**Hand-over after the visit to the regional care authority**

The authority runs care homes and day centres. It wants a self-driving air purifier that cleans one room after another on a storey, then returns to charge. It buys by open tender: 4,000 a year under a framework contract. Our works cost must stay below 500 euros, moulds included.

What they ask for:

- Removes fine dust to filter class H13, and odours. Caretakers change the filters without tools.
- Runs two hours away from its dock at a mean draw of 35 W, from a 14.4 V pack, the type their workshops can test.
- Their docks are already on order. Each offers two level live strips, 55 and 80 mm above the floor, with 24 V and up to 3 A.
- Fits within 520 by 520 mm on plan and 600 mm in height, so that it passes between beds and under window boards.
- Weighs no more than 14 kg, because one caretaker carries it up the stairs.
- Drives at 0.2 m/s or more and crosses square door sills of 8 mm.
- Stops at the head of a stair.
- Notices legs, walking frames and table edges, from the floor up to its own height.
- Residents will take it for a stool. It must bear 1,000 N on its top.
- A 0.2 litre cup emptied over it must not reach live electrics.
- Anyone must be able to switch it off while it drives.

It works indoors, on hard floors and short carpet, with the usual floor dust and hair.

We are a household-appliance maker that moulds plastics and folds sheet metal. Our toolroom builds plain moulds that open one way, without sliding cores. Assembly is by hand with screwdrivers, so every joint must be within reach of one.

The designer's answer:

**A stool that has to drive**

The sitter sets the structure. 1,000 N on top of a 12 kg machine makes about 1,120 N at the floor. I could let the outer shell carry it, but then the load would pass through screw tabs and panel seams. So I use a frame: a moulded chassis, four steel uprights and a moulded deck. The walls of the shell only hang on it.

Each upright is a channel of 1 mm galvanised sheet, 80 mm wide with 24 mm flanges and 384 mm tall. It takes 250 N; at its feet only 60 mm² of web remain, which makes 4 MPa. The uprights stand on the roofs of the caster pockets, so the load comes down within 40 mm of the casters' stems. The casters are bought, rated at 40 kg each, and see 27 kg if the sitter is central.

The top centre is a touch pod on a grille with radial ribs 18 mm deep. Eight ribs stand on piers on the deck, and four pairs run to the screws. If all sixteen share the load, each takes 62 N at 28 mm from its support. That is 1.8 N m on a section of about 113 mm³, or 16 MPa. The inner hoop, where the ribs end, is worse; I estimate 30 MPa, and ABS yields at about 40. This needs a load test. The grille is therefore moulded in the gearboxes' glass-filled nylon, which holds about 100 MPa even when damp, or half of that where the melt meets behind a slot, at a higher price. Its rim has 0.8 mm of play in the hood, and its outer screw holes are 3.6 mm wide, as damp nylon swells by about 0.3 mm here.

**Air in at the back, out at the top**

A ring filter round an upright fan has more area. It would turn the whole skin into an air inlet, where the obstacle sensors must sit, and it would have to come out through the seat. I choose a flat stack behind a door in the back: mesh, two fleeces, carbon, and an H13 pack of 260 by 300 by 35 mm.

Behind the stack sits a drum impeller, 200 mm across and 70 mm deep, on a level shaft. An axial fan would suit an open path, but not this much filter. The brushless motor gives 0.1 N m at 1,500 rpm, which is 16 W. A scroll turns the air upward into a ring outlet round the pod.

An H13 pack is only as good as its seal. An 8 mm gasket is squeezed by 2.6 mm. The tray's skirt presses on the pack's frame, so the soft layers carry none of that force. Two tongues and two thumb screws hold the tray, and magnets hold the door.

The ring outlet also catches spilt drinks. Kerbs 8 and 12 mm high guard the openings in the floor under it, and a hose drains that floor below the chassis. What falls straight into the scroll leaves by a weep hole and a gutter.

**Six wheels on an uneven floor**

Two driven wheels and two casters on the centre line would be cheapest. Sideways, the tall body would then stand only on sprung wheels: at 0.71 N/mm each, 5 N at the top leans it onto a stop. So there are four casters, 78 mm off centre in front and 112 mm behind. Even then, 12 N at the top lifts one side's casters (68 N × 95 mm / 544 mm), or 9 N if the casters on the other side stand turned inward by their 22 mm of trail. The driven wheels hang on arms, because six rigid wheels would leave the driven ones in the air at every dip.

Each spring presses with 23 N (32 mm of squeeze at 0.71 N/mm). With the weight of the arms, the driven wheels carry 52 N together, and 68 N stay on the casters.

The sill sets the torque. If front and rear casters share evenly, a pair carries 34 N. A 25 mm radius against an 8 mm step needs 34 × 1.08 = 37 N of push, or 0.83 N m at each 90 mm wheel. The arm's pivot lies 95 mm ahead of the axle and 33 mm high, so forward thrust presses the wheels down: 37 N adds 13 N. The friction needed is then 37/65 = 0.57. To climb the edge themselves from rest, the driven wheels need 0.69, the slope of a 45 mm radius at an 8 mm step. That also takes the most torque: 26 N × 95/69.4 at 25.6 mm from the axle, or 0.91 N m each. In reverse the same lever unloads them, so the robot crosses sills forward only.

A geared motor in line with the axle would need a brake against people who lean on it. I take a brushed 385 motor with a single-start worm, which together with the shorted winding holds the wheel. The worm drives a 25-tooth wheel, then 16 teeth drive 48: 75 to 1. At an assumed efficiency of 0.48 the rated 0.012 N m becomes 0.43 N m. The current limit allows 1.25 N m. At 3,840 motor rpm the wheel turns at 51 rpm, or 0.24 m/s.

At the peak the worm pushes along its axis with 33 N (0.42 N m at 12.6 mm). A 623 bearing takes this, so the motor's own bearings don't. The axle runs in two 608 bearings. One pair of gearbox halves in glass-filled nylon serves both sides, with inboard and outboard exchanged, which saves two moulds.

**Seeing without a bumper**

A scanner on the top would sit under the stool's user and miss table edges. I use fourteen ultrasonic sensors in five columns at heights of 120, 279 and 445 mm, with a camera at the top of the middle column. Three optical rangers cover the near field. They read from 40 mm, so they sit 40 mm behind the skin.

Five floor sensors watch for stairs. The front one leads the trailing front casters by 90 mm, and a stop from 0.24 m/s in that distance needs 0.32 m/s². At an edge 33° off square the lead is only 39 mm, which takes 0.75 m/s². As a second guard, a switch above each arm stops both wheels when a wheel has dropped about 12 of its 15 mm.

**Moulds that open one way**

The white panels are ABS, 3 mm thick. The seams of the front panel lie 63.8° each side, so even its edges still lean 26° to the pull. Sensor holes that point elsewhere would need sliding cores; they are drilled in a jig. The side panels' holes are drilled too. Pivot holes and caster sockets are reamed after moulding.

At 16,000 a year the uprights pay for a blanking die. The ranger bracket, fan flange and small plates are laser-cut, as 4,000 to 8,000 a year would not repay one. Windows, collar and lens are tinted polycarbonate.

**Wires, assembly and service**

The main board lies low in the middle. The front panel and both side panels carry one sonar board each, all three alike, so each of these panels needs only one lead to the main board. That lead is long enough to plug in before the panel closes. Motor leads are flexible and hang in a loop at the arm. All plugs are keyed, and those on the main board are labelled.

The wheel modules go into the chassis first, with their leads on, then springs, floor sensors, main board and battery. Next come the rear uprights with the blower, the front uprights, the casters and the deck. Flanks, back, sides and front follow, then the collar, hood and pod. Front, sides and flanks hang from the deck; the back panel is screwed to the rear uprights. The lower tabs of all of them slide on shoulder screws, which takes up scatter in the frame's height. The battery comes out below through a hatch with two screws.

**Check against the brief**

- **Size:** met. 460 mm wide, 465 mm long over camera dome and charging contacts, 544 mm high, against 520 by 520 by 600.
- **Mass:** 12 kg estimated against 14; to be weighed. Two grips in the collar serve for carrying.
- **Running time:** 14.4 V × 6 Ah = 86 Wh, or 2.5 h at 35 W against 2 h. Met for a new pack, and down to 81% of its capacity; the 35 W is a budget to be measured.
- **Dock:** heights met, with sprung contacts at 55 and 80 mm. The current isn't shown: charger (25 W) and robot (35 W) draw 2.5 of the 3 A before converter losses, which have to be worked out. Finding the way by the camera, and the dock by infrared receivers and ultrasonic rangers in the back, is to be tested.
- **Speed:** met on hard floors, with 0.24 m/s at rated torque against 0.2. The motors are wound for 12 V, which is what the pack gives when nearly empty. Even with 1 V lost in diode and bridge they then turn 3,440 rpm at that torque, or 0.22 m/s; a winding for 14.4 V would leave only 0.19 m/s (3,040 motor rpm) before that loss. On a fuller pack the encoders hold the robot to 0.24 m/s. Carpet is to be tested with the pack nearly empty. The model has no guards against hair on the axles; they have to be worked out.
- **8 mm sill:** torque is met at the assumed efficiency, 0.91 of 1.25 N m. Grip, 0.69 at worst, is to be tested on dusty floors; if it falls short, the driven wheels need softer tyres or a larger radius. Forward only.
- **Stairs:** to be tested.
- **Obstacles:** the sensors look out at three heights; thin legs between the columns, and table edges between 445 and 544 mm, are to be tested. There is no bumper, only a touch film low in the front panel. Behind, only two rangers 71 mm up look out, so table edges go unnoticed as it backs onto the dock: higher sensors have to be added there.
- **1,000 N:** to be tested in the middle, with the grille's inner hoop as one weak spot. The ABS deck is another: each rear upright stands some 70 mm outside its outlet ring, so the ribs between them, 18 mm high, take about 17 N m; their stress has to be worked out first. The hood's rim stands 1 mm above the pod and takes a share, so it belongs in the test. Missed off the middle: from about 50 mm to one side, two casters carry more than their rated 40 kg. The pod's edge lies 112 mm out, but the casters' line passes only about 95 mm beside the middle. The full load there leans the robot some 8° onto a driven wheel and its stop, which aren't sized for it. The casters must be sprung, as on a library stool, so that a sitter's weight sets the chassis down on rubber feet all round its edge; that it then neither leans nor rolls away is to be tested at the pod's edge. Springs, feet and chassis have to be worked out for that, with the feet clear of an 8 mm sill and the casters' springs preloaded to hold the body level while it drives, and with more than the present 10 mm for the driven wheels to rise.
- **Spilt cup:** to be tested.
- **Filters:** the change needs no tool: met. H13 and carbon are fitted, but cleaning to that class isn't shown until leakage past the gasket and the clean-air rate are measured.
- **Switching off:** a rocker 400 mm up on the left flank cuts wheels and fan. It is 21 by 15 mm, black on black and on one side only, so it isn't shown that anyone can work it; a larger, coloured stop within reach from all sides has to be worked out.
- **Moulds:** met, with no sliding cores.
- **Assembly with screwdrivers:** met for the panels and the frame, missed for a few joints inside the units. The fan's and the rangers' lock nuts need a spanner, the fan motor's screws and the worms' set screws a hex key, the retaining clips pliers, the wires of the drop switches and charging contacts a soldering iron, and the uprights' clinch nuts a press. May these units be made up beforehand at a bench with such tools? The drop switches' wires are soldered there too, before the wheel modules go into the chassis.
- **500 euros:** not costed; parts, moulds and labour have to be added up before release. The brushed motors, shared gearbox halves, common sonar board and laser-cut small plates serve it.

The model that follows still has the plain casters and the small switch, and lacks hair guards and higher sensors at the back. Please hold its release until these are changed and the seat has passed its load test, in the middle and at the pod's edge.

design.py (build123d, millimetres) builds the pieces and their assembly, and ends with product, the parts list, where each made piece names the folder of its shop programs. Its other words: bodies: what moves as one, the first standing still; joins: how the copies of a body hold; joints: a tree, each at 0 in the pose drawn; stops: copies that meet at the end of a range; couples: gears, screws, belts and cables; followers: pushed along until they touch; rolls: how it runs on the floor; springs: their two ends; order: each copy with the way it comes from, and how far; show: about six seconds of the product at work; along: threaded on before the wire is fixed; carries: the load of its use; yearly: how many are made in a year; spec: the ratings, loads, sizes and flows of such a product; drives: what moves each axis; harnesses: wires and cables with their ends, holds and runs, cut to length. Part 1 of 4:

FILE: design.py
"""Mobile air purifier robot. The front is -y, its left side +x; angles round the body run from the front toward the left."""
from functools import cache
from math import acos, asin, cos, degrees, pi, radians, sin, sqrt, tan

from build123d import *


X, Y, Z = Vector(1, 0, 0), Vector(0, 1, 0), Vector(0, 0, 1)
SIDES = {"left": 1, "right": -1}

# Mouldings and their screws
WALL, THIN, DRAFT = 3, 2.5, 1
END_PLAY = 0.3  # left along a shaft beside a moulded piece
TAPER = 0.05  # tall walls thin a little away from their gates
BOSS_D, BOSS_L, PILOT, CLEAR, CLEAR_M4 = 6.4, 11, 2.3, 3.3, 4.5  # for ST2.9 tapping screws and M4
TAB_W, TAB_NOSE, TAB_LEAD, TAB_T, TAB_PAD, TAB_HOLE = 14, 6, 2.5, 2.4, 0.6, 3.6  # screw tabs of the panels, and the deck's pads from which they hang
HEM_FLOAT, HEM_SHOULDER, HEM_THREAD, HEM_HOLE = 1.2, (5, 5), 9.5, 5.6  # the lower tabs slide on shoulder screws, which takes up the scatter of the frame's height
LAP_T, LAP_PLAY, LUG_H = 2, 0.3, 12  # laps and lugs by which the panels hold each other's edges

# White shell
BODY_R, SHELL_Z0, SHELL_Z1 = 230, 20, 482
INNER_R = BODY_R - WALL
LIP_R, LIP_DROP, LIP_BLEND, LIP_CORNER = 213, 10, 13, 4
SEAM, SEAM_GAP = 63.8, 0.5  # degrees
SEAM_LAP, SEAM_LAP_Z, SEAM_LUGS = 1.8, (47, 455), (75, 180, 300, 420)  # degrees, and heights
TOE, STRAIGHT, CORNER_R, HEM_R = 6, 17, 65, 22  # behind the axle the sides run straight and toe in
SHELL_RIBS, FRONT_RIBS = (95, 215, 372), [(182, 50, 372), (70, 187, 372), (70, 50, 139)]  # level ribs; upright ones as x, from, to
SONAR_D, SONAR_STEP, SONAR_ROWS = 24, 37.3, (120, 279, 445)
SONAR_MESH_D = 17  # the mesh lies a little back in its bezel
SONAR_FLANGE_D, SONAR_FLANGE_Z, SONAR_BODY_D, SONAR_L = 27, 5, 16, 15
SOCKET_EAR, SOCKET_EAR_W, SOCKET_Z, SOCKET_T, SOCKET_PILOT_L = 18, 9, 10.5, 2.3, 7.7  # screwed frames that hold the sensors' flanges
SOCKET_LEANS = {"Sensor socket": 90 - 2 * SONAR_STEP, "Front socket": SONAR_STEP, "Middle socket": 0}  # degrees between a sensor and its screws
KNOCK, KNOCK_Z = (13, 25), 70  # piezo film low inside the front panel, by which it feels a touch
EYE_D, EYE_ANGLE, EYE_Z, EYE_BORE, EYE_L = 17, 35.4, 71, 13, 10
STRIP_Z, STRIP_H, STRIP_ANGLE = 163, 30, 41.3
PANE_Y, PANE_Z, PANE_W, PANE_H = 14, 158, 23, 33
CAMERA_D, CAMERA_EARS, CAMERA_SEAT = 23, 46, 218
FLUTE_R, FLUTE_END, FLUTE_DEPTHS = 17, 396, (6, 2.5)

# Hood, back and door
HEIGHT, HOOD_R, HOOD_LIP, BEVEL = 544, 187, 13.5, (9, 12)
BACK_R, BACK_Y, CROWN_R = 350, 230, 105
BACK_CENTRE = BACK_Y - BACK_R
HOOD_SEAM = HEIGHT - CROWN_R
BOWL_Y, MOUTH_R, THROAT_R, THROAT_Z = -9, 144.5, 126, 517
REMOTE_AT, REMOTE_D = (24, 161), 9
HOLLOW_X, HOLLOW = -12, (30, 8)  # shallow oblong beside the remote receiver
DIMPLE_AT, DIMPLE_D, DIMPLE_DEPTH = (133, 126), 24, 0.8
DOOR_W, DOOR_H, DOOR_SEAT = 316, 316, 173
INTAKE_SLOT, INTAKE_PITCH, INTAKE_COUNT = (62, 4.5), (10, 68), (24, 4)
CONTACT_ZS, CONTACT_X, CONTACT_Y, CONTACT_T, CONTACT_W = (55, 80), -38, 216, 0.5, 8
CONTACT_PATH, CONTACT_R = [(-44, 0), (-9, 0), (-3, 17), (3, 17), (7, 6)], 1.2
REAR_EYE_ANGLE, RANGER_ANGLE = 10, SOCKET_LEANS["Sensor socket"]  # sensors beside the contacts, by which it backs onto its dock
BACK_LAP, BACK_LUGS = (160, 6), (70, 150, 230, 350, 425)  # half width and height of the lap under the hood; heights of the lugs behind the flanks

# Black band and touch pod
FLANK_X, LEDGE_R, LEDGE_Z, SHOULDER_R, COLLAR_END = 184.5, 186, 487, 164, 36.5
COLLAR_R = (180, 184.5)
GRIP_Y = -46  # a grip in each side of the collar runs from here to its end, under the hood's lip
GRIP_X, GRIP_LIP, GRIP_SCREWS = 152, 3, [(163, -54), (168, 42)]  # its back wall, the lip of its roof, and the screws that pass the lift to the deck
GUIDE_W, GUIDE_T, GUIDE_SWEEP, GUIDE_Z = 10, 2.5, 68, 112  # light guides round the side panels' rear edges
LAMP_D, LAMP_ANGLE = 4, 30
VENT_Y, VENT_Z, VENT_SLOT, VENT_PITCH, VENTS = 147, 245, (16, 2), 5, 27
POD_R, POD_FOOT_R, POD_RIM_Z, LENS_EDGE_Z, LENS_Z = 112, 88, 532, 541, 543
GRILLE_Z = THROAT_Z - WALL
GRILLE_SLOTS, GRILLE_SLOT, GRILLE_SPOKES = (91, 98, 105, 112, 119), 4.8, 12
GRILLE_SCREW_R, GRILLE_LUG, TOUCH_SCREW_R, POD_CABLE_Y = 119, 13, 62, -50
GRILLE_RIB, GRILLE_RIB_T, GRILLE_RIB_ANGLES, GRILLE_HOOPS = 18, 2.3, (15, 75), (30, 82)  # ribs that carry a person who sits on the pod

# Frame
FLOOR_Z0, FLOOR_Z1, RIM_H, RIB_H = 24, 27, 18, 11
DECK_Z0, DECK_Z1, DECK_R = 457, 460, 209
DECK_BEAMS, DECK_BEAM_H = [(147, 114), (140, 150), *GRIP_SCREWS], 18
POST_T, POST_W, POST_FLANGE, POST_FOOT, POST_NOTCH, POST_HOLE = 1, 80, 24, 60, 5, 5.4
POST_Z, POST_SCREW_ZS, PEG_D, PEG_H, PEG_PITCH = 73, (140, 380), 4, 2.5, 40  # the uprights stand on the casters' pockets
POST_H = DECK_Z0 - POST_Z
FRONT_POST, REAR_POST = (40, -150), (136, 130)
BATTERY, BATTERY_Y, HATCH_SCREW_X = (120, 74, 42), -58, 73
SWITCH_AT, SWITCH_CUT, SWITCH_PANEL = (FLANK_X, 134, 400), (19.2, 13), 2  # high on the left flank, in reach of a hand while it drives or docks
GROMMET_HOLES, POD_HOLE, POD_KERB, LOOM_AT = (16, 12), 20, 4, (0, -157)
REED, REED_Y = (24, 8, 4), 172.5  # door switch on the wall of the door's recess, beside a magnet and along its axis
PSD_T, PSD_Z, PSD_WING, PSD_ANGLE, PSD_JOGS = 1.5, (133, 176), 26, 34, (60, 75)  # three seats, and the slopes by which the bracket goes round the uprights
PSD_EARS, PSD_DEPTH, PSD_NOSE, PSD_LENS_X, PSD_NEAR = 37, 13.5, (28, 8.4), 10, 40  # GP2Y0A41SK, which reads from 40 to 300
PSD_SEAT = BODY_R - PSD_NEAR - PSD_DEPTH  # so that its blind zone lies inside the shell
BAFFLE_BORE, BAFFLE_L, BAFFLE_T, BAFFLE_SKIRT = 8.2, 36, 1.2, 3

# Drains. A drink spilt into the bowl stops at kerbs round the plenum's openings and leaves by a hose. What falls straight into the scroll
# weeps out at its lowest point into a gutter, whose pipe passes behind the main board. Both end under the chassis
KERB_H, DRAIN_AT, DRAIN_D, SPIGOT = 8, (0, -118), 7, (10.5, 12)
HOSE, HOSE_L = (10, 13), DECK_Z0 - FLOOR_Z1 - 2
WEEP_X, WEEP = -16, (8, 3)
GUTTER, GUTTER_Y, GUTTER_TOP, GUTTER_FALL, GUTTER_T = (194, 32, 13), 90, 101, 3, 2  # the fall in degrees
GUTTER_EAR, PIPE_Y, PIPE_D = (104, 84), 96.5, 13

# Wheel modules; x runs from the gearbox's joint face
TRACK, WHEEL_D, WHEEL_W, RIM_D, TREADS = 340, 90, 25, 80, 24
AXLE_Z, MODULE_X = WHEEL_D / 2, 135
WHEEL_X, WHEEL_HUB = TRACK / 2 - MODULE_X, 16
PIVOT_Y, PIVOT_Z, PIVOT_D, ARM_UP, ARM_DOWN = -95, 33, 6, 6, 9  # a long, low arm, so that thrust changes the wheel's load little
MODULE, WORM_TEETH, PINION_TEETH, FINAL_TEETH, BACKLASH = 1, 25, 16, 48, 0.15
WORM_D, WORM_L, WORM_FACE, WORM_CENTRES = 10, 11, 7, 17.6
WORM_HUB_D, WORM_HUB, WORM_NECK_D, WORM_SET_Z, MOTOR_FLAT = 10, (-17.5, -12), 7.3, -14.75, 1
JOURNAL_D, JOURNAL_Z, THRUST_D, THRUST_W, WORM_BORE_L = 3, 8, 10, 4, 11  # the worm's tip runs in a 623 bearing, which takes its thrust
LEAD_ANGLE = degrees(asin(MODULE / WORM_D))
WORM_LEAD = pi * MODULE / cos(radians(LEAD_ANGLE))
WORM_TIP_D, WORM_ROOT_D, WORM_ROOT_W = WORM_D + 2 * MODULE, WORM_D - 2.5 * MODULE, 0.7
GEAR_Y, GEAR_PIN_D, GEAR_PIN_L = -MODULE * (PINION_TEETH + FINAL_TEETH) / 2, 6, 40
MOTOR_Y, MOTOR_Z, MOTOR_D, MOTOR_L, MOTOR_SHAFT, MOTOR_SCREWS = -52.5, AXLE_Z + WORM_CENTRES, 27.7, 49, 3, 16  # 385 motor face
MOTOR_SHAFT_L = 13
PLATE_T, PLATE_W, PLATE_H, PLATE_PLAY = 2, 31.7, 28, (0.9, 0.6)  # play along and across the motor at the slot's mouth, 0.3 less at its floor
BOX_IN, BOX_R, BOX_TOP, BOX_FRONT, BOX_PIVOT_X = 16, 29, 80, -55, 22.1
BOX_OUT = BOX_IN + THIN
BOX_SCREWS, BOX_DOWELS, DOWEL_D = [(22, 67), (21.7, 23.3), (-36, 24.2), (-11, 76), (-66, 38)], [(9, 76), (-47, 25)], 2.5
STOP_Y, STOP_L, STOP_T = 41, 14.5, 3.5  # the arm's tail, and where it lands on the chassis
AXLE_D, AXLE_MID_D, AXLE_FLAT, GEAR_FLAT, GEAR_SEAT = 8, 10, 3.2, 4.2, -5
AXLE_ENDS, AXLE_SHOULDER, AXLE_GROOVE = (-24, 46), BOX_IN - END_PLAY / 2, WHEEL_X + WHEEL_HUB / 2 + END_PLAY
BEARING_D, BEARING_W = 22, 7  # seats for 608 bearings
CLIP_T, GROOVE_W = 0.7, 0.75  # DIN 6799 clips 4, 5 and 6
# 23 N as fitted: the wheels carry 52 N together, and 68 N stay on the casters, which hold the tall body level
SPRING_D, SPRING_WIRE, SPRING_COILS, SPRING_FITTED, SPRING_FREE = 16, 1.2, 9, 40, 72
CASE_ROOF, CASE_NECK, CASE_NOSE, CASE_TIE = 102, 22.6, -110, (-14, -55)
UP_STOP_X, UP_STOP_L = -18.5, 10  # the upper stop grows from the inboard wall, so that its load spares the roof under the drop switch
SPRING_TOP, CAP, CAP_T, CAP_SCREW_X = BOX_TOP + SPRING_FITTED, (44, 24, 6), 1.5, 17.5
CASE_EARS = [(-38, 20), (20, 59), (4, -120)]
PIN_GRIP = 2 * (CASE_NECK + THIN) + END_PLAY
# Drop switch, subminiature 20 x 10 with roller lever: free at 16.8 from its holes, switches at 14.8, may be pressed to 14.
# A cam round the arm's pivot holds the roller at 14.4, and lets it go when the wheel has dropped 12 of its 15 mm
SUB_MICROSWITCH_LEVER_HX = -8.6  # lever's hinge along x
SUB_MICROSWITCH_LEVER_HY = 7.6  # lever's hinge above the mounting holes
SUB_MICROSWITCH_LEVER_REACH = 16  # lever's length from its hinge
SUB_MICROSWITCH_LEVER_LIFT = 12.5  # lever's slope at rest
SUB_MICROSWITCH_LEVER_WIDE = 3.6  # lever width
SUB_MICROSWITCH_LEVER_ROLLER = 4.8  # roller diameter, 0 for a plain lever
SUB_MICROSWITCH_LEVER_RISE = 3.4  # roller's axis above the lever
SUB_MICROSWITCH_LEVER_L = 19.8  # case length
SUB_MICROSWITCH_LEVER_H = 10.2  # case height
SUB_MICROSWITCH_LEVER_T = 6.4  # case thickness
SUB_MICROSWITCH_LEVER_BELOW = 2.9  # mounting holes above the case's foot
SUB_MICROSWITCH_LEVER_PITCH = 9.5  # between the mounting holes
SUB_MICROSWITCH_LEVER_HOLE = 2.35  # mounting hole
SUB_MICROSWITCH_LEVER_PX = -2.5  # plunger from the middle, along x
SUB_MICROSWITCH_LEVER_PD = 2  # plunger diameter
SUB_MICROSWITCH_LEVER_TX = [-8, 0.8, 8]  # terminals along x
SUB_MICROSWITCH_LEVER_TERM_W = 3.2  # terminal width
SUB_MICROSWITCH_LEVER_TERM_L = 6.4  # terminal length
SUB_MICROSWITCH_LEVER_TERM_T = 0.5  # terminal thickness
SUB_MICROSWITCH_LEVER_EYE = 1.6  # hole in the terminal, 0 for none
DROP_PITCH, DROP_T, DROP_FREE = SUB_MICROSWITCH_LEVER_PITCH, SUB_MICROSWITCH_LEVER_T, SUB_MICROSWITCH_LEVER_LIFT
DROP_HINGE, DROP_ROLLER = Vector(SUB_MICROSWITCH_LEVER_HX, SUB_MICROSWITCH_LEVER_HY), Vector(SUB_MICROSWITCH_LEVER_REACH, SUB_MICROSWITCH_LEVER_RISE)
DROP_TAGS, DROP_EYE = dict(zip(("common", "open", "closed"), SUB_MICROSWITCH_LEVER_TX)), -7.1
DROP_PRESSED, DROP_RANGE = 9, 10.5  # degrees
CAM_R, CAM_TOP, CAM_W, CAM_T, CAM_ANGLE = 102, 124, 25, 3, 57.5
FIN_X, FIN_T, FIN_W, FIN_TOP, FIN_PILOT = 4.2, 4.4, 16, 134, 1.8  # the switch's seat on the wheel case

# Casters: four bought ones with ball races and rubber tyres, each pushed from below into a socket in the roof of a pocket
CASTER_AT = {"front": (78, -149), "rear": (112, 130)}
POCKET_R, POCKET_Z, CASTER_BOSS_D, CASTER_BOSS_H = 49, POST_Z - WALL, 18, 21  # socket for a grip-ring stem 11 x 22
STEM_CASTOR_D = 50  # wheel diameter
STEM_CASTOR_W = 18  # tread width
STEM_CASTOR_H = 70  # height from the floor to the head's top
STEM_CASTOR_OFF = 22  # axle's distance from the swivel axis
STEM_CASTOR_HEAD = 36  # swivel head diameter
STEM_CASTOR_CUP = 4  # height of the head's fixed cup
STEM_CASTOR_T = 2  # sheet thickness of the fork
STEM_CASTOR_KING = 12  # diameter of the king pin
STEM_CASTOR_STEM = 11  # stem diameter, 0 for a bolt hole
STEM_CASTOR_STEML = 22  # stem length above the head, 0 for a bolt hole
STEM_CASTOR_PITCH = 0  # thread pitch, 0 for a plain stem or a bolt hole
STEM_CASTOR_HOLE = 0  # bolt hole through the head, 0 for a stem
STEM_CASTOR_HUB = 22  # room between the fork's legs, the hub's length
STEM_CASTOR_AXLE = 6  # axle diameter
STEM_CASTOR_BRAKE = 0  # 1 with a brake pedal, 0 without
STEM_CASTOR_REACH = 47.0  # farthest reach behind the swivel axis: the wheel or the pedal

# Blower and filters; their own z is the robot's y
FAN_Z, FAN_D, FAN_L, BLADES = 280, 200, 70, 37
SCROLL_Y, BAY_Y, FAN_Y, FAN_HUB = 2, 87, 9, 16
FAN_HUB_D, FAN_HUB_GROOVE, FAN_KEY = 16, (14, 6, 8), (2, 5)  # brass hub: its groove, and the width and reach of its DIN 6885 keyway
TONGUE, VOLUTE = (110, 105), [(114, 75), (126, 75), (139, 75), (152, 65)]  # radius and angle
LATCH_X, LATCH_W, LATCH_TONGUE, EAR_Z, EAR_W, EAR_END = 90, 30, 3, 345, 40, 156  # tongues and ears of the filter tray
SEAL_T, SEAL_SQUEEZE, MOUTH_LAND, MOUTH_DRAFT = 4, 1.3, 0.3, 0.6
SHAFT_SEAL, BATTERY_PAD = ((38, 38, 12), (24, 24, 5)), ((110, 64, 3), (70, 34, 3))  # outside and inside: width, height, corner
WELL_H = BATTERY[2] + SEAL_T - SEAL_SQUEEZE
SCROLL_TOP, SCROLL_EARS = DECK_Z0 - MOUTH_LAND - FAN_Z - SEAL_T + SEAL_SQUEEZE, (0.045, 0.19, 0.36, 0.49, 0.63, 0.77, 0.945)
FAN_MOTOR_D, FAN_MOTOR_L, FAN_SPIGOT, FAN_PCD, FAN_SHAFT, FAN_SEAT = 66, 30, 22, 48, 10, 8
FLANGE_T, FLANGE_W, BUSH_PITCH, BUSH_HOLE, BUSH_LIP, BUSH_SEAT = 1.5, 96, 72, 10, 2, 1.2
FLANGE_Y = SCROLL_Y - BUSH_SEAT - BUSH_LIP - FLANGE_T
FILTER_W, FILTER_H, FILTER_Z, FILTER_Y = 260, 300, 260, 105
HEPA_T, CARBON_T, SHEET_T, MESH_T, FILTER_PLAY = 35, 15, 5, 0.5, 1.5
GASKET_T, GASKET_SQUEEZE = 8, 2.6  # about 85 N on the bay's rib
TRAY_W, TRAY_H, TRAY_DEPTH = FILTER_W - 2, FILTER_H - 2, CARBON_T + 2 * SHEET_T + MESH_T
SHEET_W, SHEET_H = TRAY_W - 2 * WALL, TRAY_H - 2 * WALL  # the outer layers fill the tray
OPENING_W, OPENING_H, GRID_T = FILTER_W + 5, FILTER_H + 5, DOOR_SEAT - WALL - FILTER_Y - HEPA_T - TRAY_DEPTH

# Boards: size, hole spacing and place
BOARD_T, BOARD_HOLE = 1.6, 3.2
MAIN_BOARD, MAIN_HOLES, MAIN_AT, MAIN_MIDDLE = (160, 102), (150, 92), (0, 27, 43), (0, 9)  # its origin is the fifth screw
SONAR_BOARD, SONAR_HOLES, SONAR_BOARD_R, SONAR_BOARD_Z = (72, 64), (62, 54), 216, 334
LIGHT_BOARD, LIGHT_HOLES, LIGHT_R, LIGHT_ANGLE, LIGHT_Z = (44, 20), 34, 152, 32, 496
TOUCH_D, TOUCH_Z = 160, 529
MAIN_SOCKETS = {  # JST series, place on the board (x, y, turn) and nets in pin order
    "J1": ("VH", (22, 34, 0), "BAT NTC GND"), "J2": ("VH", (52, 34, 0), "VPATH VSYS"), "J3": ("XH", (-32, 35, 0), "DOCK GND DOOR GND"),
    "J4": ("PH", (74, -19, 90), "LEFT_M1 LEFT_M2 +5V GND LEFT_A LEFT_B ENABLE GND"),
    "J5": ("PH", (-74, -19, 90), "RIGHT_M1 RIGHT_M2 +5V GND RIGHT_A RIGHT_B ENABLE GND"),
    "J6": ("PH", (62, -36, 0), "CLIFF1 GND +5V"), "J7": ("PH", (-62, -36, 0), "CLIFF2 GND +5V"),
    "J8": ("PH", (74, 24, 90), "CLIFF3 GND +5V"), "J9": ("PH", (-74, 24, 90), "CLIFF4 GND +5V"),
    "J10": ("PH", (38, -36, 0), "PSD1 GND +5V PSD2 GND +5V PSD3 GND +5V"), "J11": ("PH", (-8, -36, 0), "VFAN GND FAN_PWM FAN_PULSE"),
    "J12": ("PH", (-56, 35, 0), "+5V GND DUST DUST_ON +5V GND GAS GAS_HEAT"), "J13": ("PH", (13, -36, 0), "+5V GND SDA SCL VSONAR TX RX"),
    "J14": ("PH", (74, 6, 90), "+5V GND SDA SCL VSONAR"), "J15": ("PH", (-74, 6, 90), "+5V GND SDA SCL VSONAR"),
    "J16": ("PH", (-36, -36, 0), "+5V GND SDA SCL " + 4 * "+5V LIGHTS " + "REMOTE GND +5V"), "J17": ("PH", (22, -28, 0), "CLIFF5 GND +5V"),
    "J18": ("PH", (40, 54, 0), "RANGE1 GND +5V BEACON1 GND +5V BEACON2 GND +5V RANGE2 GND +5V")}
SONAR_SOCKETS = {  # one board serves all three panels; a side panel uses only the bus and one column
    "J1": ("PH", (-10, -26, 0), "+5V GND SDA SCL VSONAR TX RX"), "J2": ("PH", (30, 0, 90), "ECHO1 RETURN ECHO2 RETURN ECHO3 RETURN AUX1 GND +5V"),
    "J3": ("PH", (-30, 0, 90), "ECHO4 RETURN ECHO5 RETURN ECHO6 RETURN AUX2 GND +5V"), "J4": ("PH", (12, -26, 0), "ECHO7 RETURN ECHO8 RETURN FILM GND"),
    "J5": ("PH", (0, 26, 0), "+5V GND TX RX -")}
TOUCH_SOCKET, LIGHT_SOCKET = ("PH", (0, POD_CABLE_Y, 0), "+5V GND SDA SCL"), ("PH", (0, 5.5, 0), "+5V LIGHTS")
DUST_Z, GAS_Z, DUST_EARS, GAS_EARS, AIR_SEAT = 272.5, 200, 60, 35, 171
DUST_PORTS, PORT_SEAL = (-12.5, 12.5), ((24, 22, 2), (16, 13, 1))  # inlet and outlet; each port is sealed to three slots of its own


def polar(r, angle, z=0):
    return Vector(r * sin(radians(angle)), -r * cos(radians(angle)), z)


def both(spots):
    """The spots and their mirror images on the right side."""
    return [Vector(s * p.X, p.Y, p.Z) for p in map(Vector, spots) for s in (1, -1)]


def ring_of(r, count, z, start=45):
    """Evenly spaced spots round the bowl's axis."""
    return [polar(r, start + 360 * k / count, z) + Y * BOWL_Y for k in range(count)]


def corners(w, h):
    return [Vector(i * w / 2, j * h / 2) for i in (1, -1) for j in (1, -1)]


def on_shell(angle, z, r=BODY_R):
    """A plane on the shell: its z points inward, its y up."""
    return Plane(polar(r, angle, z), x_dir=polar(1, angle - 90), z_dir=-polar(1, angle))


def on_back(angle):
    """A plane low on the back, so many degrees to the left of its middle: its z points inward, its y up."""
    return Plane(polar(BACK_R, 180 - angle, EYE_Z) + Y * BACK_CENTRE, x_dir=polar(1, 90 - angle), z_dir=polar(1, -angle))


def panel_of(angle):
    return "front" if abs(angle) < SEAM else "left" if angle > 0 else "right"


REAR_EYES, RANGERS = ([on_back(s * angle) for s in (1, -1)] for angle in (REAR_EYE_ANGLE, RANGER_ANGLE))
SONARS = [(k * SONAR_STEP, z) for k in (0, 1, -1, 2, -2) for z in SONAR_ROWS if k or z != SONAR_ROWS[-1]]
SENSOR_SEATS = [(on_shell(a, z), panel_of(a)) for a, z in SONARS] + [(seat, "back") for seat in RANGERS]
INWARD = {"front": Y, "left": -X, "right": X, "back": -Y}
LOW_TAB, HIGH_TAB = FLOOR_Z0 - HEM_FLOAT - TAB_T, DECK_Z1 + TAB_PAD
FRONT_TABS = both([polar(212, a, LOW_TAB) for a in (10, 55)] + [polar(203, a, HIGH_TAB) for a in (20, 55)])
SIDE_TABS = [polar(212, 72, LOW_TAB), Vector(208, 60, LOW_TAB), polar(203, 68, HIGH_TAB), Vector(201, 28, HIGH_TAB)]
FLANK_TABS = [Vector(172, 135, LOW_TAB), Vector(169, 120, HIGH_TAB)]
BACK_TABS = both([(70, 207, LOW_TAB)])
PANEL_TABS = {"back": BACK_TABS, "flanks": both(FLANK_TABS), "sides": both(SIDE_TABS), "front": FRONT_TABS}
TABS = [p for spots in PANEL_TABS.values() for p in spots]
COLLAR_SCREWS = both([polar(171, 22), *GRIP_SCREWS])
DECK_RAIL = [COLLAR_SCREWS[0], *GRIP_SCREWS, (142, 122)]
POST_FEET = both([(x + POST_FLANGE / 2, y) for x, y in (FRONT_POST, REAR_POST)])
POST_PEGS = [p + Y * s * PEG_PITCH / 2 for p in POST_FEET for s in (1, -1)]
CASTERS = {f"{end} {side}": Vector(s * x, y, POCKET_Z) for end, (x, y) in CASTER_AT.items() for side, s in SIDES.items()}
REAR_SCREWS = both([(REAR_POST[0] + POST_FLANGE / 2, 0, z) for z in POST_SCREW_ZS])
TRAY_SCREWS = both([(REAR_SCREWS[0].X, 0, EAR_Z)])
PSD_SCREWS = both([(FRONT_POST[0] + POST_FLANGE / 2, FRONT_POST[1] - POST_W / 2 - PSD_T, POST_SCREW_ZS[0])])
CLIFF_NOSE, CLIFF_SIDE, CLIFF_REAR = 216.5, (210, 63.5), (104, 190)  # one leads the front casters, two the wheels, and two look back
CLIFFS = [Location(polar(CLIFF_SIDE[0], s * CLIFF_SIDE[1], FLOOR_Z1), (0, 0, 90 + s * (CLIFF_SIDE[1] - 90))) for s in (1, -1)]
CLIFFS += [Location((s * CLIFF_REAR[0], CLIFF_REAR[1], FLOOR_Z1), (0, 0, 90 - 90 * s)) for s in (1, -1)] + [Location((0, -CLIFF_NOSE, FLOOR_Z1))]
CLIFF_EAR = (17, 0, 10)
LIGHTS = [Location(polar(LIGHT_R, a, LIGHT_Z), (0, 0, a)) for a in (LIGHT_ANGLE, -LIGHT_ANGLE)]


# Plain bodies

def box(x0, x1, y0, y1, z0, z1):
    return Solid.make_box(x1 - x0, y1 - y0, z1 - z0, Plane((x0, y0, z0)))


def rod(at, way, d, length):
    return Solid.make_cylinder(d / 2, length, Plane(at, z_dir=way))


def stud(at, way, d, length, draft=DRAFT):
    """A round post, d across at its start, that narrows by the draft (or widens, if that is negative)."""
    return Solid.make_cone(d / 2, d / 2 - length * tan(radians(draft)), length, Plane(at, z_dir=way))


def drafted(outline, plane, height, draft=DRAFT):
    """An outline that stands on a plane and narrows as it rises."""
    with BuildPart() as part:
        extrude(outline, height, taper=draft)
    return part.part.solid().moved(plane.location)


def pad(plane, w, h, r, height, draft=DRAFT):
    with BuildSketch() as outline:
        RectangleRounded(w, h, r) if r else Rectangle(w, h)
    return drafted(outline.sketch, plane, height, draft)


def shape(points):
    """A face from corners (x, y) or (x, y, radius), counter-clockwise."""
    with BuildSketch() as outline:
        Polygon(*[p[:2] for p in points], align=None)
        for x, y, r in (p for p in points if len(p) == 3):
            fillet(outline.vertices().sort_by_distance((x, y, 0))[0], r)
    return outline.sketch.face()


def turned(points, at=(0, 0, 0)):
    """A body of revolution about z from corners (r, z) or (r, z, radius)."""
    with BuildPart() as part:
        revolve(Plane.XZ * shape(points), Axis.Z)
    return part.part.solid().moved(Location(at))


def rib(a, b, z, height, root=2.2):
    a, b = Vector(*a, z), Vector(*b, z)
    return pad(Plane((a + b) / 2, x_dir=b - a, z_dir=Z), (b - a).length, root, 0, height)


def folded(path, t, r, width):
    """A strip of sheet along a middle line, with inner bend radius r."""
    with BuildPart() as part:
        with BuildSketch():
            with BuildLine():
                middle = FilletPolyline(*path, radius=r + t / 2)
            trace(middle, t)
        extrude(amount=width, dir=Z)
    return part.part.solid()


# Features, added to the part that is being built

def cut(*bodies):
    add(list(bodies), mode=Mode.SUBTRACT)


def holes(spots, way, d, depth):
    cut(*[rod(p, way, d, depth) for p in spots])


def bosses(tops, way, height, depth=10, pilot=PILOT):
    """Screw bosses that face along way and have their roots height behind their tops."""
    add([stud(p, -way, BOSS_D, height, -0.6) for p in tops])
    holes(tops, -way, pilot, depth)


def tabs(spots, way, limit):
    """Screw tabs with tapered noses; they reach along way to a panel's wall, where limit ends them."""
    reach, draft = 60, 0.55
    swell, shrink = (2 * run * tan(radians(draft)) for run in (reach, TAB_NOSE))
    for p in spots:
        root = Plane(p + way * reach + Z * TAB_T / 2, x_dir=Z.cross(way), z_dir=-way)
        add([pad(root, TAB_W + swell, TAB_T + swell, 0, reach + TAB_NOSE, draft) & limit,
             pad(root.offset(reach + TAB_NOSE), TAB_W - shrink, TAB_T - shrink, 0, TAB_LEAD, 14)])


def tab_hole(spot):
    return TAB_HOLE if spot.Z > DECK_Z1 else HEM_HOLE


def tab_holes(spots):
    cut(*[rod(p - Z, Z, tab_hole(p), TAB_T + 2) for p in spots])


def socket_spots(panel):
    """The screws above and below each of a panel's ultrasonic units."""
    return [seat.from_local_coords((0, s * SOCKET_EAR, SOCKET_Z)) for seat, owner in SENSOR_SEATS if owner == panel for s in (1, -1)]


def socket_bosses(panel, limit):
    """They stand along the mould's pull, and limit ends them in the wall."""
    add([stud(p, -INWARD[panel], BOSS_D, 15, -0.6) & limit for p in socket_spots(panel)])
    holes(socket_spots(panel), -INWARD[panel], PILOT, SOCKET_PILOT_L)


def ring_slots(radii, width, spokes, spoke):
    """Concentric slots between spokes."""
    with BuildSketch() as slots:
        for r in sorted(radii, reverse=True):
            Circle(r + width)
            Circle(r, mode=Mode.SUBTRACT)
        with PolarLocations(0, spokes // 2, 45, 180):
            Rectangle(3 * max(radii), spoke, mode=Mode.SUBTRACT)
    return slots.sketch


# White shell

def round_shell(section, start, end):
    """A section (r, z) turned round the body from one angle to another."""
    return Solid.revolve(Plane((0, 0, 0), x_dir=polar(1, start), z_dir=polar(1, start - 90)) * section, end - start, Axis.Z)


def along_side(section, straight=STRAIGHT, hem=SHELL_Z0, sweep=90):
    """A section (r, z) led back along the left side: the straight run, the upper rear corner, and the run down to the hem."""
    out, back, knee = polar(1, 90 + TOE), polar(1, 180 + TOE), SHELL_Z1 - CORNER_R
    start = Plane((0, 0, 0), x_dir=out, z_dir=-back)
    runs = [Solid.extrude(start * section, back * straight)]
    if section.bounding_box().max.Y > knee:
        upper = start.offset(-straight) * (section & box(0, 300, knee, 600, -1, 1)).face()
        hinge = Axis(back * straight + Z * knee, out)
        runs += [Solid.revolve(upper.rotate(hinge, -90), sweep, hinge), Solid.extrude(upper.rotate(hinge, -90), Z * (hem - knee))]
    return runs


def shell_section():
    slope = LIP_DROP / (BODY_R - LIP_R)
    under = SHELL_Z1 - WALL * sqrt(1 + slope ** 2)
    return shape([(INNER_R, SHELL_Z0), (BODY_R, SHELL_Z0, 1), (BODY_R, SHELL_Z1 - LIP_DROP, LIP_BLEND), (LIP_R, SHELL_Z1),
                  (LIP_R, under), (INNER_R + TAPER, under - slope * (INNER_R - LIP_R), LIP_BLEND - WALL)])


def rib_section(z):
    return shape([(INNER_R - 6, z - 0.6), (INNER_R + 1, z - 0.9), (INNER_R + 1, z + 0.9), (INNER_R - 6, z + 0.6)])


@cache
def drum(r, z0=0, z1=SHELL_Z1):
    """The shell's plan at radius r, as a solid."""
    a = polar(r, 90 + TOE)
    b = a + polar(STRAIGHT + CORNER_R, 180 + TOE)
    with BuildPart() as part:
        with BuildSketch(Plane.XY.offset(z0)):
            with BuildLine():
                ThreePointArc((-a.X, a.Y), (0, -r), a)
                Polyline(a, b, (-b.X, b.Y), (-a.X, a.Y))
            make_face()
        extrude(amount=z1 - z0)
    return part.part.solid()


def seam_groove(angle):
    """The V that breaks the panels' edges at a seam."""
    return drafted(shape([(0, -BODY_R + 1.2), (-5, -BODY_R - 1), (5, -BODY_R - 1)]), Plane.XY, SHELL_Z1, 0).rotate(Axis.Z, angle)


def seam_notch(angle):
    """What the rounding takes off the corners of two lips where they meet at a seam."""
    r, low = LIP_CORNER, SHELL_Z1 - LIP_DROP
    rounds = [rod(p, Z, 2 * r + 0.6, 200) for p in both([(r + 1, -LIP_R - r, low)])]
    return box(-r - 1, r + 1, -LIP_R - r, 1 - LIP_R, low, low + 100).cut(*rounds).rotate(Axis.Z, angle)


SEAM_LAP_TIP = polar(INNER_R - LAP_PLAY - LAP_T, SEAM - SEAM_LAP)


def seam_lap():
    """The side panel's tongue, which closes the seam from behind the front panel's edge"""
    edge, face = polar(BODY_R - 0.9, SEAM + SEAM_GAP / 2), INNER_R - LAP_PLAY
    plan = [SEAM_LAP_TIP, polar(face, SEAM - SEAM_LAP), polar(face, SEAM - 0.1), edge, polar(INNER_R + 0.5, SEAM + 1.5), polar(face - LAP_T, SEAM + 0.4)]
    return drafted(shape([(p.X, p.Y) for p in plan]), Plane.XY.offset(SEAM_LAP_Z[0]), SEAM_LAP_Z[1] - SEAM_LAP_Z[0], 0)


def hem_corner():
    """What the rounding takes off the side panel's lower rear corner."""
    rear = (polar(LIP_R, 90 + TOE) + polar(STRAIGHT + CORNER_R, 180 + TOE)).Y
    centre = Vector(LIP_R - 15, rear - HEM_R, SHELL_Z0 + HEM_R)
    return box(centre.X, BODY_R, centre.Y, rear + 5, 0, centre.Z) - stud(centre, X, 2 * HEM_R + 1.2, 40)


def flute(r):
    """The teardrop hollow under the camera, as a leaning capsule."""
    top, end = (Vector(0, depth - BODY_R - FLUTE_R, z) for depth, z in zip(FLUTE_DEPTHS, (SONAR_ROWS[-1], FLUTE_END)))
    with BuildPart() as part:
        with BuildSketch(Plane.XZ):
            SlotCenterToCenter((top - end).length, 2 * r, rotation=90)
            split(bisect_by=Plane.YZ)
        revolve(axis=Axis.Z)
    return part.part.solid().moved(Plane((top + end) / 2, x_dir=X.cross(top - end), z_dir=top - end).location)


def strip_prism(grow):
    """The strip window's outline seen from the front; its ends are round on the shell."""
    nose = STRIP_H / 2 * cos(radians(STRIP_ANGLE - 2))
    half = BODY_R * sin(radians(STRIP_ANGLE)) - nose
    with BuildPart() as part:
        for y, swell in ((-160, grow + 0.45), (-240, grow - 0.45)):
            with BuildSketch(Plane((0, y, STRIP_Z), x_dir=X, z_dir=-Y)):
                Rectangle(2 * half, STRIP_H + 2 * swell)
                with Locations((half, 0), (-half, 0)):
                    Ellipse(nose + swell, STRIP_H / 2 + swell)
        loft(ruled=True)
    return part.part.solid()


def pane_prism(grow, z):
    return pad(Plane((BODY_R - 20, PANE_Y, z), x_dir=Y, z_dir=X), PANE_W + 2 * grow, PANE_H + 2 * grow, 5 + grow, 30, 0)


def sonar_board_spots(angle):
    return [on_shell(angle, SONAR_BOARD_Z, SONAR_BOARD_R).from_local_coords(p) for p in corners(*SONAR_HOLES)]


FRONT_BORES = [(a, z, SONAR_D) for a, z in SONARS if abs(a) < SEAM] + [(s * EYE_ANGLE, EYE_Z, EYE_D) for s in (1, -1)]
SIDE_BORES = [(a, z, SONAR_D) for a, z in SONARS if a > SEAM]


def shell_bores(bores):
    cut(*[rod(polar(BODY_R + 1, a, z), -polar(1, a), d, 6) for a, z, d in bores])


def make_front_panel(drilled=True):
    edge = SEAM - SEAM_GAP / 2
    with BuildPart() as panel:
        add(round_shell(shell_section(), -edge, edge))
        add([round_shell(rib_section(z), 2 - edge, edge - 2) for z in SHELL_RIBS])
        for x, low, high in FRONT_RIBS:
            roots = both([(x, -sqrt(INNER_R ** 2 - x ** 2) - 2.5, (low + high) / 2)])
            add([pad(Plane(p, x_dir=X, z_dir=Y), 1.8, high - low, 0, 7.5) & drum(INNER_R + 1) for p in roots])
        for p in both([SEAM_LAP_TIP + (-1.1, -12, z) for z in SEAM_LUGS]):  # lugs behind the side panels' tongues
            add(pad(Plane(p, x_dir=X, z_dir=Y), LAP_T, LUG_H, 0, 17) & drum(INNER_R + 1))
        add(flute(FLUTE_R + WALL) & drum(BODY_R - 1))
        cut(flute(FLUTE_R), strip_prism(0), seam_groove(SEAM), seam_groove(-SEAM), seam_notch(SEAM), seam_notch(-SEAM))
        holes([(0, -BODY_R, SONAR_ROWS[-1])], Y, CAMERA_D + 0.4, 12)
        tabs(FRONT_TABS, -Y, drum(INNER_R + 1))
        socket_bosses("front", drum(INNER_R + 1))
        bosses(sonar_board_spots(0), Y, 10.5, 9)
        bosses(both([(CAMERA_EARS / 2, -CAMERA_SEAT, SONAR_ROWS[-1])]), Y, 9, 8.5)
        if drilled:
            shell_bores(FRONT_BORES)
            tab_holes(FRONT_TABS)
    return panel.part


@cache
def make_left_panel(drilled=True):
    with BuildPart() as panel:
        add([round_shell(shell_section(), SEAM + SEAM_GAP / 2, 90 + TOE), *along_side(shell_section())])
        for z in SHELL_RIBS:
            add([round_shell(rib_section(z), SEAM + 2, 90 + TOE) & box(0, 300, -94, 50, 0, 500), *along_side(rib_section(z), 66)])
        add(seam_lap())
        cut(pane_prism(0, PANE_Z), seam_groove(SEAM), seam_notch(SEAM), hem_corner())
        tabs(SIDE_TABS, X, drum(INNER_R + 1))
        socket_bosses("left", drum(INNER_R + 1))
        bosses(sonar_board_spots(90), -X, 10.5, 9)
        if drilled:
            shell_bores(SIDE_BORES)
            tab_holes(SIDE_TABS)
    return panel.part


def mirrored(left):
    with BuildPart() as right:
        mirror(left, about=Plane.YZ)
    return right.part


def make_right_panel(drilled=True):
    return mirrored(make_left_panel(drilled))


def make_strip_window():
    with BuildPart() as window:
        add(strip_prism(-0.2) & drum(BODY_R))
        add(strip_prism(5.5) & drum(INNER_R, STRIP_Z - STRIP_H / 2 - 5, STRIP_Z + STRIP_H / 2 + 5))
        cut(drum(INNER_R - 1.5), strip_prism(-2.2) & drum(BODY_R - 2))
    return window.part


def make_side_window():
    with BuildPart() as window:
        add(pane_prism(-0.15, 0) & drum(BODY_R, -50, 50))
        add(pane_prism(4, 0) & drum(INNER_R, -50, 50))
        cut(box(0, INNER_R - 3, -50, 50, -50, 50), pane_prism(-2, 0) & box(0, INNER_R, -50, 50, -50, 50))
    return window.part


def shell_room(r):
    """What lies within radius r of the body's axis, in the frame of a piece that sits on the shell."""
    return rod((0, -50, BODY_R), Y, 2 * r, 100).rotate(Axis((0, 0, BODY_R), Y), 30)


def make_round_window():
    with BuildPart() as window:
        add(rod((0, 0, -1), Z, EYE_D - 0.2, 5) & shell_room(BODY_R))
        add(rod((0, 0, 0), Z, EYE_D + 8, 4.8) & shell_room(INNER_R))
        holes([(0, 0, 1.8)], Z, EYE_BORE, 4)
    return window.part


def sensor_slab(lean, start, end):
    """What lies between two depths along a sensor's axis, in the frame of its socket, whose z runs along the screws."""
    return box(-200, 200, -200, 200, start - SOCKET_Z, end - SOCKET_Z).rotate(Axis.Y, lean)


def socket_strap():
    return pad(Plane(-Z * 16), SOCKET_EAR_W, 2 * SOCKET_EAR + SOCKET_EAR_W, 3.5, 16 + THIN)


def under_ears():
    """The room that a socket leaves for the panel's two bosses."""
    return [pad(Plane((0, s * (SOCKET_EAR + 6), -16)), 20, 20, 0, 16) & socket_strap() for s in (1, -1)]


def leaning_socket(lean):
    """A frame that bears on a sensor's flange, with two cranked ears; its window is long enough for the mould to pull along the screws."""
    slant, rise, window = cos(radians(lean)), sin(radians(lean)), SONAR_BODY_D + 0.4
    foot, crest = Plane(((SONAR_FLANGE_Z + SOCKET_T / 2 - SOCKET_Z) * rise, 0, -18)), Plane(Z * THIN, x_dir=X, z_dir=-Z)
    with BuildPart() as socket:
        add(socket_strap() & sensor_slab(lean, SONAR_FLANGE_Z, 40))
        cut(pad(crest, 20, SONAR_FLANGE_D - 3, 0, 20), *under_ears())
        add(pad(foot, SONAR_FLANGE_D * slant, SONAR_FLANGE_D, 3, 30, 0.6) & sensor_slab(lean, SONAR_FLANGE_Z, SONAR_FLANGE_Z + SOCKET_T))
        cut(pad(foot, window * slant + SOCKET_T * rise, window, 5, 30, -0.6))
        holes([Y * s * SOCKET_EAR for s in (1, -1)], Z, CLEAR, THIN)
    return socket.part


def make_sensor_socket():
    return leaning_socket(SOCKET_LEANS["Sensor socket"])


def make_front_socket():
    return leaning_socket(SOCKET_LEANS["Front socket"])


def make_middle_socket():
    return leaning_socket(SOCKET_LEANS["Middle socket"])


# Hood, back and door

def crown(inset):
    """The top and the back as one body of revolution, so far under the skin."""
    r, top = BACK_R - inset, HEIGHT - inset
    return turned([(0, 0), (r, 0), (r, top, CROWN_R - inset), (0, top)]).rotate(Axis.Z, -90).moved(Location(Y * BACK_CENTRE))


def horseshoe(r, back):
    """Round in front, straight to the back."""
    with BuildSketch() as plan:
        with BuildLine():
            ThreePointArc((-r, 0), (0, -r), (r, 0))
            Polyline((r, 0), (r, back), (-r, back), (-r, 0))
        make_face()
    return plan.sketch


@cache
def hood_body(inset):
    """Hood and back as one solid with the bevel along its edge."""
    across, down = (size * (1 - inset / 18) for size in BEVEL)
    with BuildPart() as part:
        extrude(horseshoe(HOOD_R - inset, BACK_Y + 10), HEIGHT + 10)
        add(crown(inset), mode=Mode.INTERSECT)
        top = part.faces().filter_by(Plane.XY).sort_by(Axis.Z)[-1]
        chamfer(top.edges().sort_by(Axis.Y)[0], across, down, reference=top)
    return part.part.solid()


def bowl(grow, bottom):
    lean = (MOUTH_R - THROAT_R) / (HEIGHT - THROAT_Z)
    return turned([(0, bottom), (THROAT_R + grow - 0.2, bottom), (THROAT_R + grow, THROAT_Z - grow / 3),
                   (MOUTH_R + grow + lean * (2 + grow / 3), HEIGHT + 2), (0, HEIGHT + 2)], Y * BOWL_Y)


def on_crown(x, y):
    """A plane on the hood's rounded rear above x, y; its z points out."""
    spoke = Vector(x, y - BACK_CENTRE)
    run = spoke.length - (BACK_R - CROWN_R)
    rise = sqrt(CROWN_R ** 2 - run ** 2)
    return Plane((x, y, HOOD_SEAM + rise), z_dir=spoke.normalized() * run + Z * rise)


def dimples():
    r = DIMPLE_D ** 2 / 8 / DIMPLE_DEPTH
    seats = [on_crown(p.X, p.Y).offset(r - DIMPLE_DEPTH) for p in both([DIMPLE_AT])]
    return [Solid.make_sphere(r, Plane(s.origin, x_dir=s.z_dir, z_dir=s.x_dir)) for s in seats]


def make_hood():
    foot = GRILLE_Z - WALL
    with BuildPart() as hood:
        add(hood_body(0))
        cut(hood_body(WALL).fuse(crown(HOOD_LIP)).cut(bowl(WALL, foot)))
        split(bisect_by=Plane.XY.offset(HOOD_SEAM + 0.3))
        cut(bowl(0, GRILLE_Z), stud((0, BOWL_Y, GRILLE_Z), Z, 2 * THROAT_R + 0.6, WALL + 1, -DRAFT))  # room for the grille's damp nylon to swell
        with BuildSketch(Plane((0, BOWL_Y, foot))):  # a ledge and four lugs carry the grille
            Circle(THROAT_R - 2)
            with PolarLocations(GRILLE_SCREW_R + 5, 4, 45):
                SlotCenterToCenter(10, 11, mode=Mode.SUBTRACT)
        extrude(amount=WALL, mode=Mode.SUBTRACT)
        holes(ring_of(GRILLE_SCREW_R, 4, foot), Z, CLEAR, WALL)
        holes([(*REMOTE_AT, HEIGHT)], -Z, REMOTE_D, 20)
        cut(*dimples())
        seat = on_crown(HOLLOW_X, REMOTE_AT[1])
        cut(pad(Plane(seat.origin + Z * 5, x_dir=X, z_dir=-Z), *HOLLOW, 3, 10) - crown(DIMPLE_DEPTH))
    return hood.part


def door_recess(grow):
    """The hollow behind the door; it has the door's size where the door's sides lie."""
    return pad(Plane((0, BACK_Y + 2, FILTER_Z), x_dir=X, z_dir=-Y), DOOR_W + 2 + 2 * grow, DOOR_H + 2 + 2 * grow, 13 + grow, BACK_Y + 2 - DOOR_SEAT + grow)


BACK_BORES = [(seat, EYE_D) for seat in REAR_EYES] + [(seat, SONAR_D) for seat in RANGERS]

def back_lap():
    """The lip over which the hood's rear edge slips"""
    (half, height), top = BACK_LAP, HOOD_SEAM - 0.3
    face, back = BACK_R - WALL - LAP_PLAY, BACK_R - WALL - LAP_PLAY - LAP_T
    section = shape([(back, top - 2), (face + 1, top - 4), (face + 1, top - 0.1), (face, top), (face - 0.6, top + height), (back, top + height)])
    turn = degrees(asin(half / BACK_R))
    return round_shell(section, 180 - turn - 1, 180 + turn + 1).moved(Location(Y * BACK_CENTRE)) & box(-half, half, 0, BACK_Y, 0, HEIGHT)


def make_back_panel(drilled=True):
    with BuildPart() as panel:
        add(hood_body(0) & box(-200, 200, 0, 300, SHELL_Z0, HOOD_SEAM - 0.3))
        cut(hood_body(WALL).fuse(crown(HOOD_LIP)).cut(door_recess(WALL)))
        cut(door_recess(0), pad(Plane((0, DOOR_SEAT, FILTER_Z), x_dir=X, z_dir=-Y), OPENING_W, OPENING_H, 1, WALL, 0),
            pad(Plane((0, DOOR_SEAT, EAR_Z), x_dir=X, z_dir=-Y), 2 * EAR_END + 2, EAR_W + 4, 2, WALL, 0))
        holes([p + Y * DOOR_SEAT for p in REAR_SCREWS], -Y, CLEAR_M4, WALL)
        add(back_lap())
        for p in both([(FLANK_X - THIN - 1.1, 180, z) for z in BACK_LUGS]):  # lugs behind the flanks' rear edges
            add(pad(Plane(p, x_dir=X, z_dir=-Y), LAP_T + 0.2, LUG_H, 0, 24, 0.6) & hood_body(WALL - 1))
        tabs(BACK_TABS, Y, crown(WALL - 1))
        socket_bosses("back", crown(WALL - 1))
        bosses([(CONTACT_X, CONTACT_Y, z) for z in CONTACT_ZS], -Y, 10.2, 9.7)
        cut(*[pad(Plane((0, BACK_Y, z), x_dir=X, z_dir=-Y), 15, CONTACT_W + 1.5, 1, 5, 0) for z in CONTACT_ZS])
        if drilled:
            cut(*[rod(seat.origin - seat.z_dir, seat.z_dir, d, 6) for seat, d in BACK_BORES])
            tab_holes(BACK_TABS)
    return panel.part


MAGNET_D, MAGNET_T, MAGNET_Y = 10, 3, DOOR_SEAT + 3.1  # the magnets meet the heads of the back panel's screws


def make_filter_door():
    seat = Plane((0, DOOR_SEAT, FILTER_Z), x_dir=-X, z_dir=Y)
    with BuildPart() as door:
        with BuildSketch(seat):
            RectangleRounded(DOOR_W, DOOR_H, 12)
            with GridLocations(*INTAKE_PITCH, *INTAKE_COUNT):
                SlotOverall(*INTAKE_SLOT, rotation=90, mode=Mode.SUBTRACT)
            with Locations((0, DOOR_H / 2)):  # finger notch
                SlotOverall(70, 24, mode=Mode.SUBTRACT)
        extrude(amount=70)
        cut(crown(THIN))
        add([stud(p + Y * MAGNET_Y, Y, MAGNET_D + 3.4, 30, -0.6) for p in REAR_SCREWS])
        for s in (1, -1):  # stiffening ribs
            add(pad(Plane((s * (FILTER_W / 2 - 5), DOOR_SEAT + 37, FILTER_Z), x_dir=X, z_dir=-Y), 2.2, FILTER_H - 30, 0, 20, 0.6))
        add(crown(0), mode=Mode.INTERSECT)
        holes([p + Y * MAGNET_Y for p in REAR_SCREWS], Y, MAGNET_D + 0.1, MAGNET_T)
        cut(*[stud(p + Y * MAGNET_Y, Y, MAGNET_D - 0.8, 16.5) for p in REAR_SCREWS])
    return door.part


# Black band

def ledge_section(inner=None):
    edge = [(LEDGE_R, LEDGE_Z - THIN), (LIP_R - 0.5, SHELL_Z1 - 1 - THIN), (LIP_R - 0.5, SHELL_Z1 - 1), (LEDGE_R, LEDGE_Z)]
    return shape(edge + ([(inner, LEDGE_Z), (inner, LEDGE_Z - THIN)] if inner else []))


def grip_ears(x0, y0, z):
    """Plates that reach back past the grips' rear screws."""
    x1, y1 = GRIP_SCREWS[1][0] + 7, GRIP_SCREWS[1][1] + 6
    return [pad(Plane(p), x1 - x0, y1 - y0, 2, THIN, 0) for p in both([((x0 + x1) / 2, (y0 + y1) / 2, z)])]


def grips(grow, lip=0):
    """The hollows for the fingers, open below, or, grown, the walls and roofs round them."""
    w, d, h = 60, COLLAR_END - 0.4 - THIN - GRIP_Y, HEIGHT - HOOD_LIP - LEDGE_Z - THIN
    return [pad(Plane(p), w + 2 * grow, d + 2 * grow, 6 + grow, h + grow - lip, 0.55) for p in both([(GRIP_X + w / 2, GRIP_Y + d / 2, LEDGE_Z)])]


def make_shoulder():
    section = ledge_section(SHOULDER_R)
    tail = along_side(section, STRAIGHT - 0.4)[0]
    with BuildPart() as shoulder:
        add([round_shell(section, -90 - TOE, 90 + TOE), tail, tail.mirror(Plane.YZ)])
        add(grip_ears(GRIP_X - WALL, GRIP_SCREWS[0][1] - 6, LEDGE_Z - THIN))  # the grips' floors
        skin = section.moved(Location(Y * (THIN - 0.6)))  # the panels' seams run on as grooves
        cut(*[round_shell(skin, s * SEAM - SEAM_GAP / 2, s * SEAM + SEAM_GAP / 2) for s in (1, -1)])
        holes([p + Z * LEDGE_Z for p in COLLAR_SCREWS], -Z, CLEAR, THIN)
    return shoulder.part


def collar_run(section, back):
    tail = Solid.extrude(Plane.XZ * section, Y * back)
    return [round_shell(section, -90, 90), tail, tail.mirror(Plane.YZ)]


def collar_room(back):
    """What lies inside the middle of the collar's wall."""
    (low, high), top = COLLAR_R, HEIGHT - HOOD_LIP
    front, *tails = collar_run(shape([(0, LEDGE_Z), (low - 4, LEDGE_Z), (low - 1.2, LEDGE_Z + 2), (high - 1, top), (0, top)]), back)
    return front.fuse(*tails)


def make_collar():
    (low, high), top = COLLAR_R, HEIGHT - HOOD_LIP
    behind_lip = drafted(horseshoe(high - 3.2, COLLAR_END), Plane.XY.offset(top - 10), 10)
    with BuildPart() as collar:
        add(collar_run(shape([(SHOULDER_R, LEDGE_Z), (low, LEDGE_Z, 3), (high, top), (high - THIN, top),
                              (low - THIN + 0.25, LEDGE_Z + THIN, 1), (SHOULDER_R, LEDGE_Z + THIN)]), COLLAR_END - 0.4))
        add(grip_ears(GRIP_X + 7, COLLAR_END - 6, LEDGE_Z))
        add([grip & collar_room(COLLAR_END) for grip in grips(THIN)])
        cut(*grips(0, GRIP_LIP))
        cut(*[grip & behind_lip for grip in grips(0)])
        holes([p + Z * LEDGE_Z for p in COLLAR_SCREWS], Z, CLEAR, THIN)
    return collar.part


def flank_room(hem=SHELL_Z0):
    """What lies under and ahead of the middle of the flank's ledge."""
    return along_side(shape([(150, SHELL_Z0), (LIP_R - 0.5, SHELL_Z0), (LIP_R - 0.5, SHELL_Z1 - 1 - THIN / 2),
                             (LEDGE_R, LEDGE_Z - THIN / 2), (150, LEDGE_Z - THIN / 2 + 8)]), hem=hem)


def ledge_height(r):
    return LEDGE_Z - (LEDGE_Z - SHELL_Z1 + 1) * (r - LEDGE_R) / (LIP_R - 0.5 - LEDGE_R)


def flank_lap(down=0):
    """Corners (r, z) along the top of the ledge's tongue, which lies under the side panel's lip"""
    top = SHELL_Z1 - 1 - THIN - down
    return [(LIP_R + 3.5, top - 2.5), (LIP_R - 0.5, top)]


GUIDE_R = LIP_R - 1 - GUIDE_W / 2
LAMP_OUT = Z * cos(radians(LAMP_ANGLE)) + polar(sin(radians(LAMP_ANGLE)), 180 + TOE)
LAMP_AT = polar(GUIDE_R, 90 + TOE) + polar(STRAIGHT, 180 + TOE, SHELL_Z1 - CORNER_R) + LAMP_OUT * (ledge_height(GUIDE_R) - SHELL_Z1 + CORNER_R)


@cache
def plain_flank(drilled):
    inside, (tip, root), (under_tip, under_root) = FLANK_X - THIN, flank_lap(), flank_lap(LAP_T)
    tongue = shape([under_root, under_tip, tip, root, (root[0], root[1] + 1), (root[0] - 6, root[1] + 2)])
    ledge = along_side((ledge_section() + tongue).face())[1:]
    with BuildPart() as flank:
        add(crown(HOOD_LIP + 0.2) & box(inside, FLANK_X, COLLAR_END, BACK_Y, SHELL_Z0, HEIGHT))
        cut(*flank_room())
        add([run & box(inside, BODY_R, 0, BACK_Y, 0, HEIGHT) for run in ledge])
        tabs(FLANK_TABS, X, box(0, inside + 1, 0, BACK_Y, 0, HEIGHT))
        if drilled:
            tab_holes(FLANK_TABS)
            holes([LAMP_AT + LAMP_OUT], -LAMP_OUT, LAMP_D, 7)
    return flank.part


def make_left_flank(drilled=True):
    seat = Plane(SWITCH_AT, x_dir=Z, z_dir=-X)
    with BuildPart() as flank:
        add(plain_flank(drilled))
        cut(pad(seat, *SWITCH_CUT, 0, THIN, 0), pad(seat.offset(SWITCH_PANEL), 28, 20, 2, THIN, 0))  # cut-out of a 21 x 15 rocker switch
    return flank.part


def make_right_flank(drilled=True):
    with BuildPart() as flank:
        mirror(plain_flank(drilled), about=Plane.YZ)
        with BuildSketch(Plane((-FLANK_X, VENT_Y, VENT_Z), x_dir=Y, z_dir=X)):
            with GridLocations(0, VENT_PITCH, 1, VENTS):
                SlotOverall(*VENT_SLOT)
        extrude(amount=THIN, mode=Mode.SUBTRACT)
        for z, ears in ((DUST_Z, DUST_EARS), (GAS_Z, GAS_EARS)):
            bosses([(-AIR_SEAT, VENT_Y, z + s * ears / 2) for s in (1, -1)], X, FLANK_X - THIN - AIR_SEAT, 9)
    return flank.part


@cache
def make_left_light_guide():
    inner, outer = ((r, ledge_height(r)) for r in (GUIDE_R - GUIDE_W / 2, GUIDE_R + GUIDE_W / 2))
    with BuildPart() as guide:
        add(along_side(shape([inner, outer, (outer[0], outer[1] + GUIDE_T, 1), (inner[0], inner[1] + GUIDE_T)]), hem=GUIDE_Z, sweep=GUIDE_SWEEP)[1:])
    return guide.part


def make_right_light_guide():
    return mirrored(make_left_light_guide())


# Outlet and touch pod

def grille_rib(out, end, aside=0):
    """A rib under the grille, from the inner hoop along out to the radius end."""
    start = sqrt(GRILLE_HOOPS[0] ** 2 - aside ** 2)
    middle = Vector(0, BOWL_Y, GRILLE_Z) + out * (start + end) / 2 + Z.cross(out) * aside
    return pad(Plane(middle, x_dir=out, z_dir=-Z), end - start, GRILLE_RIB_T, 0, GRILLE_RIB, 0.6)
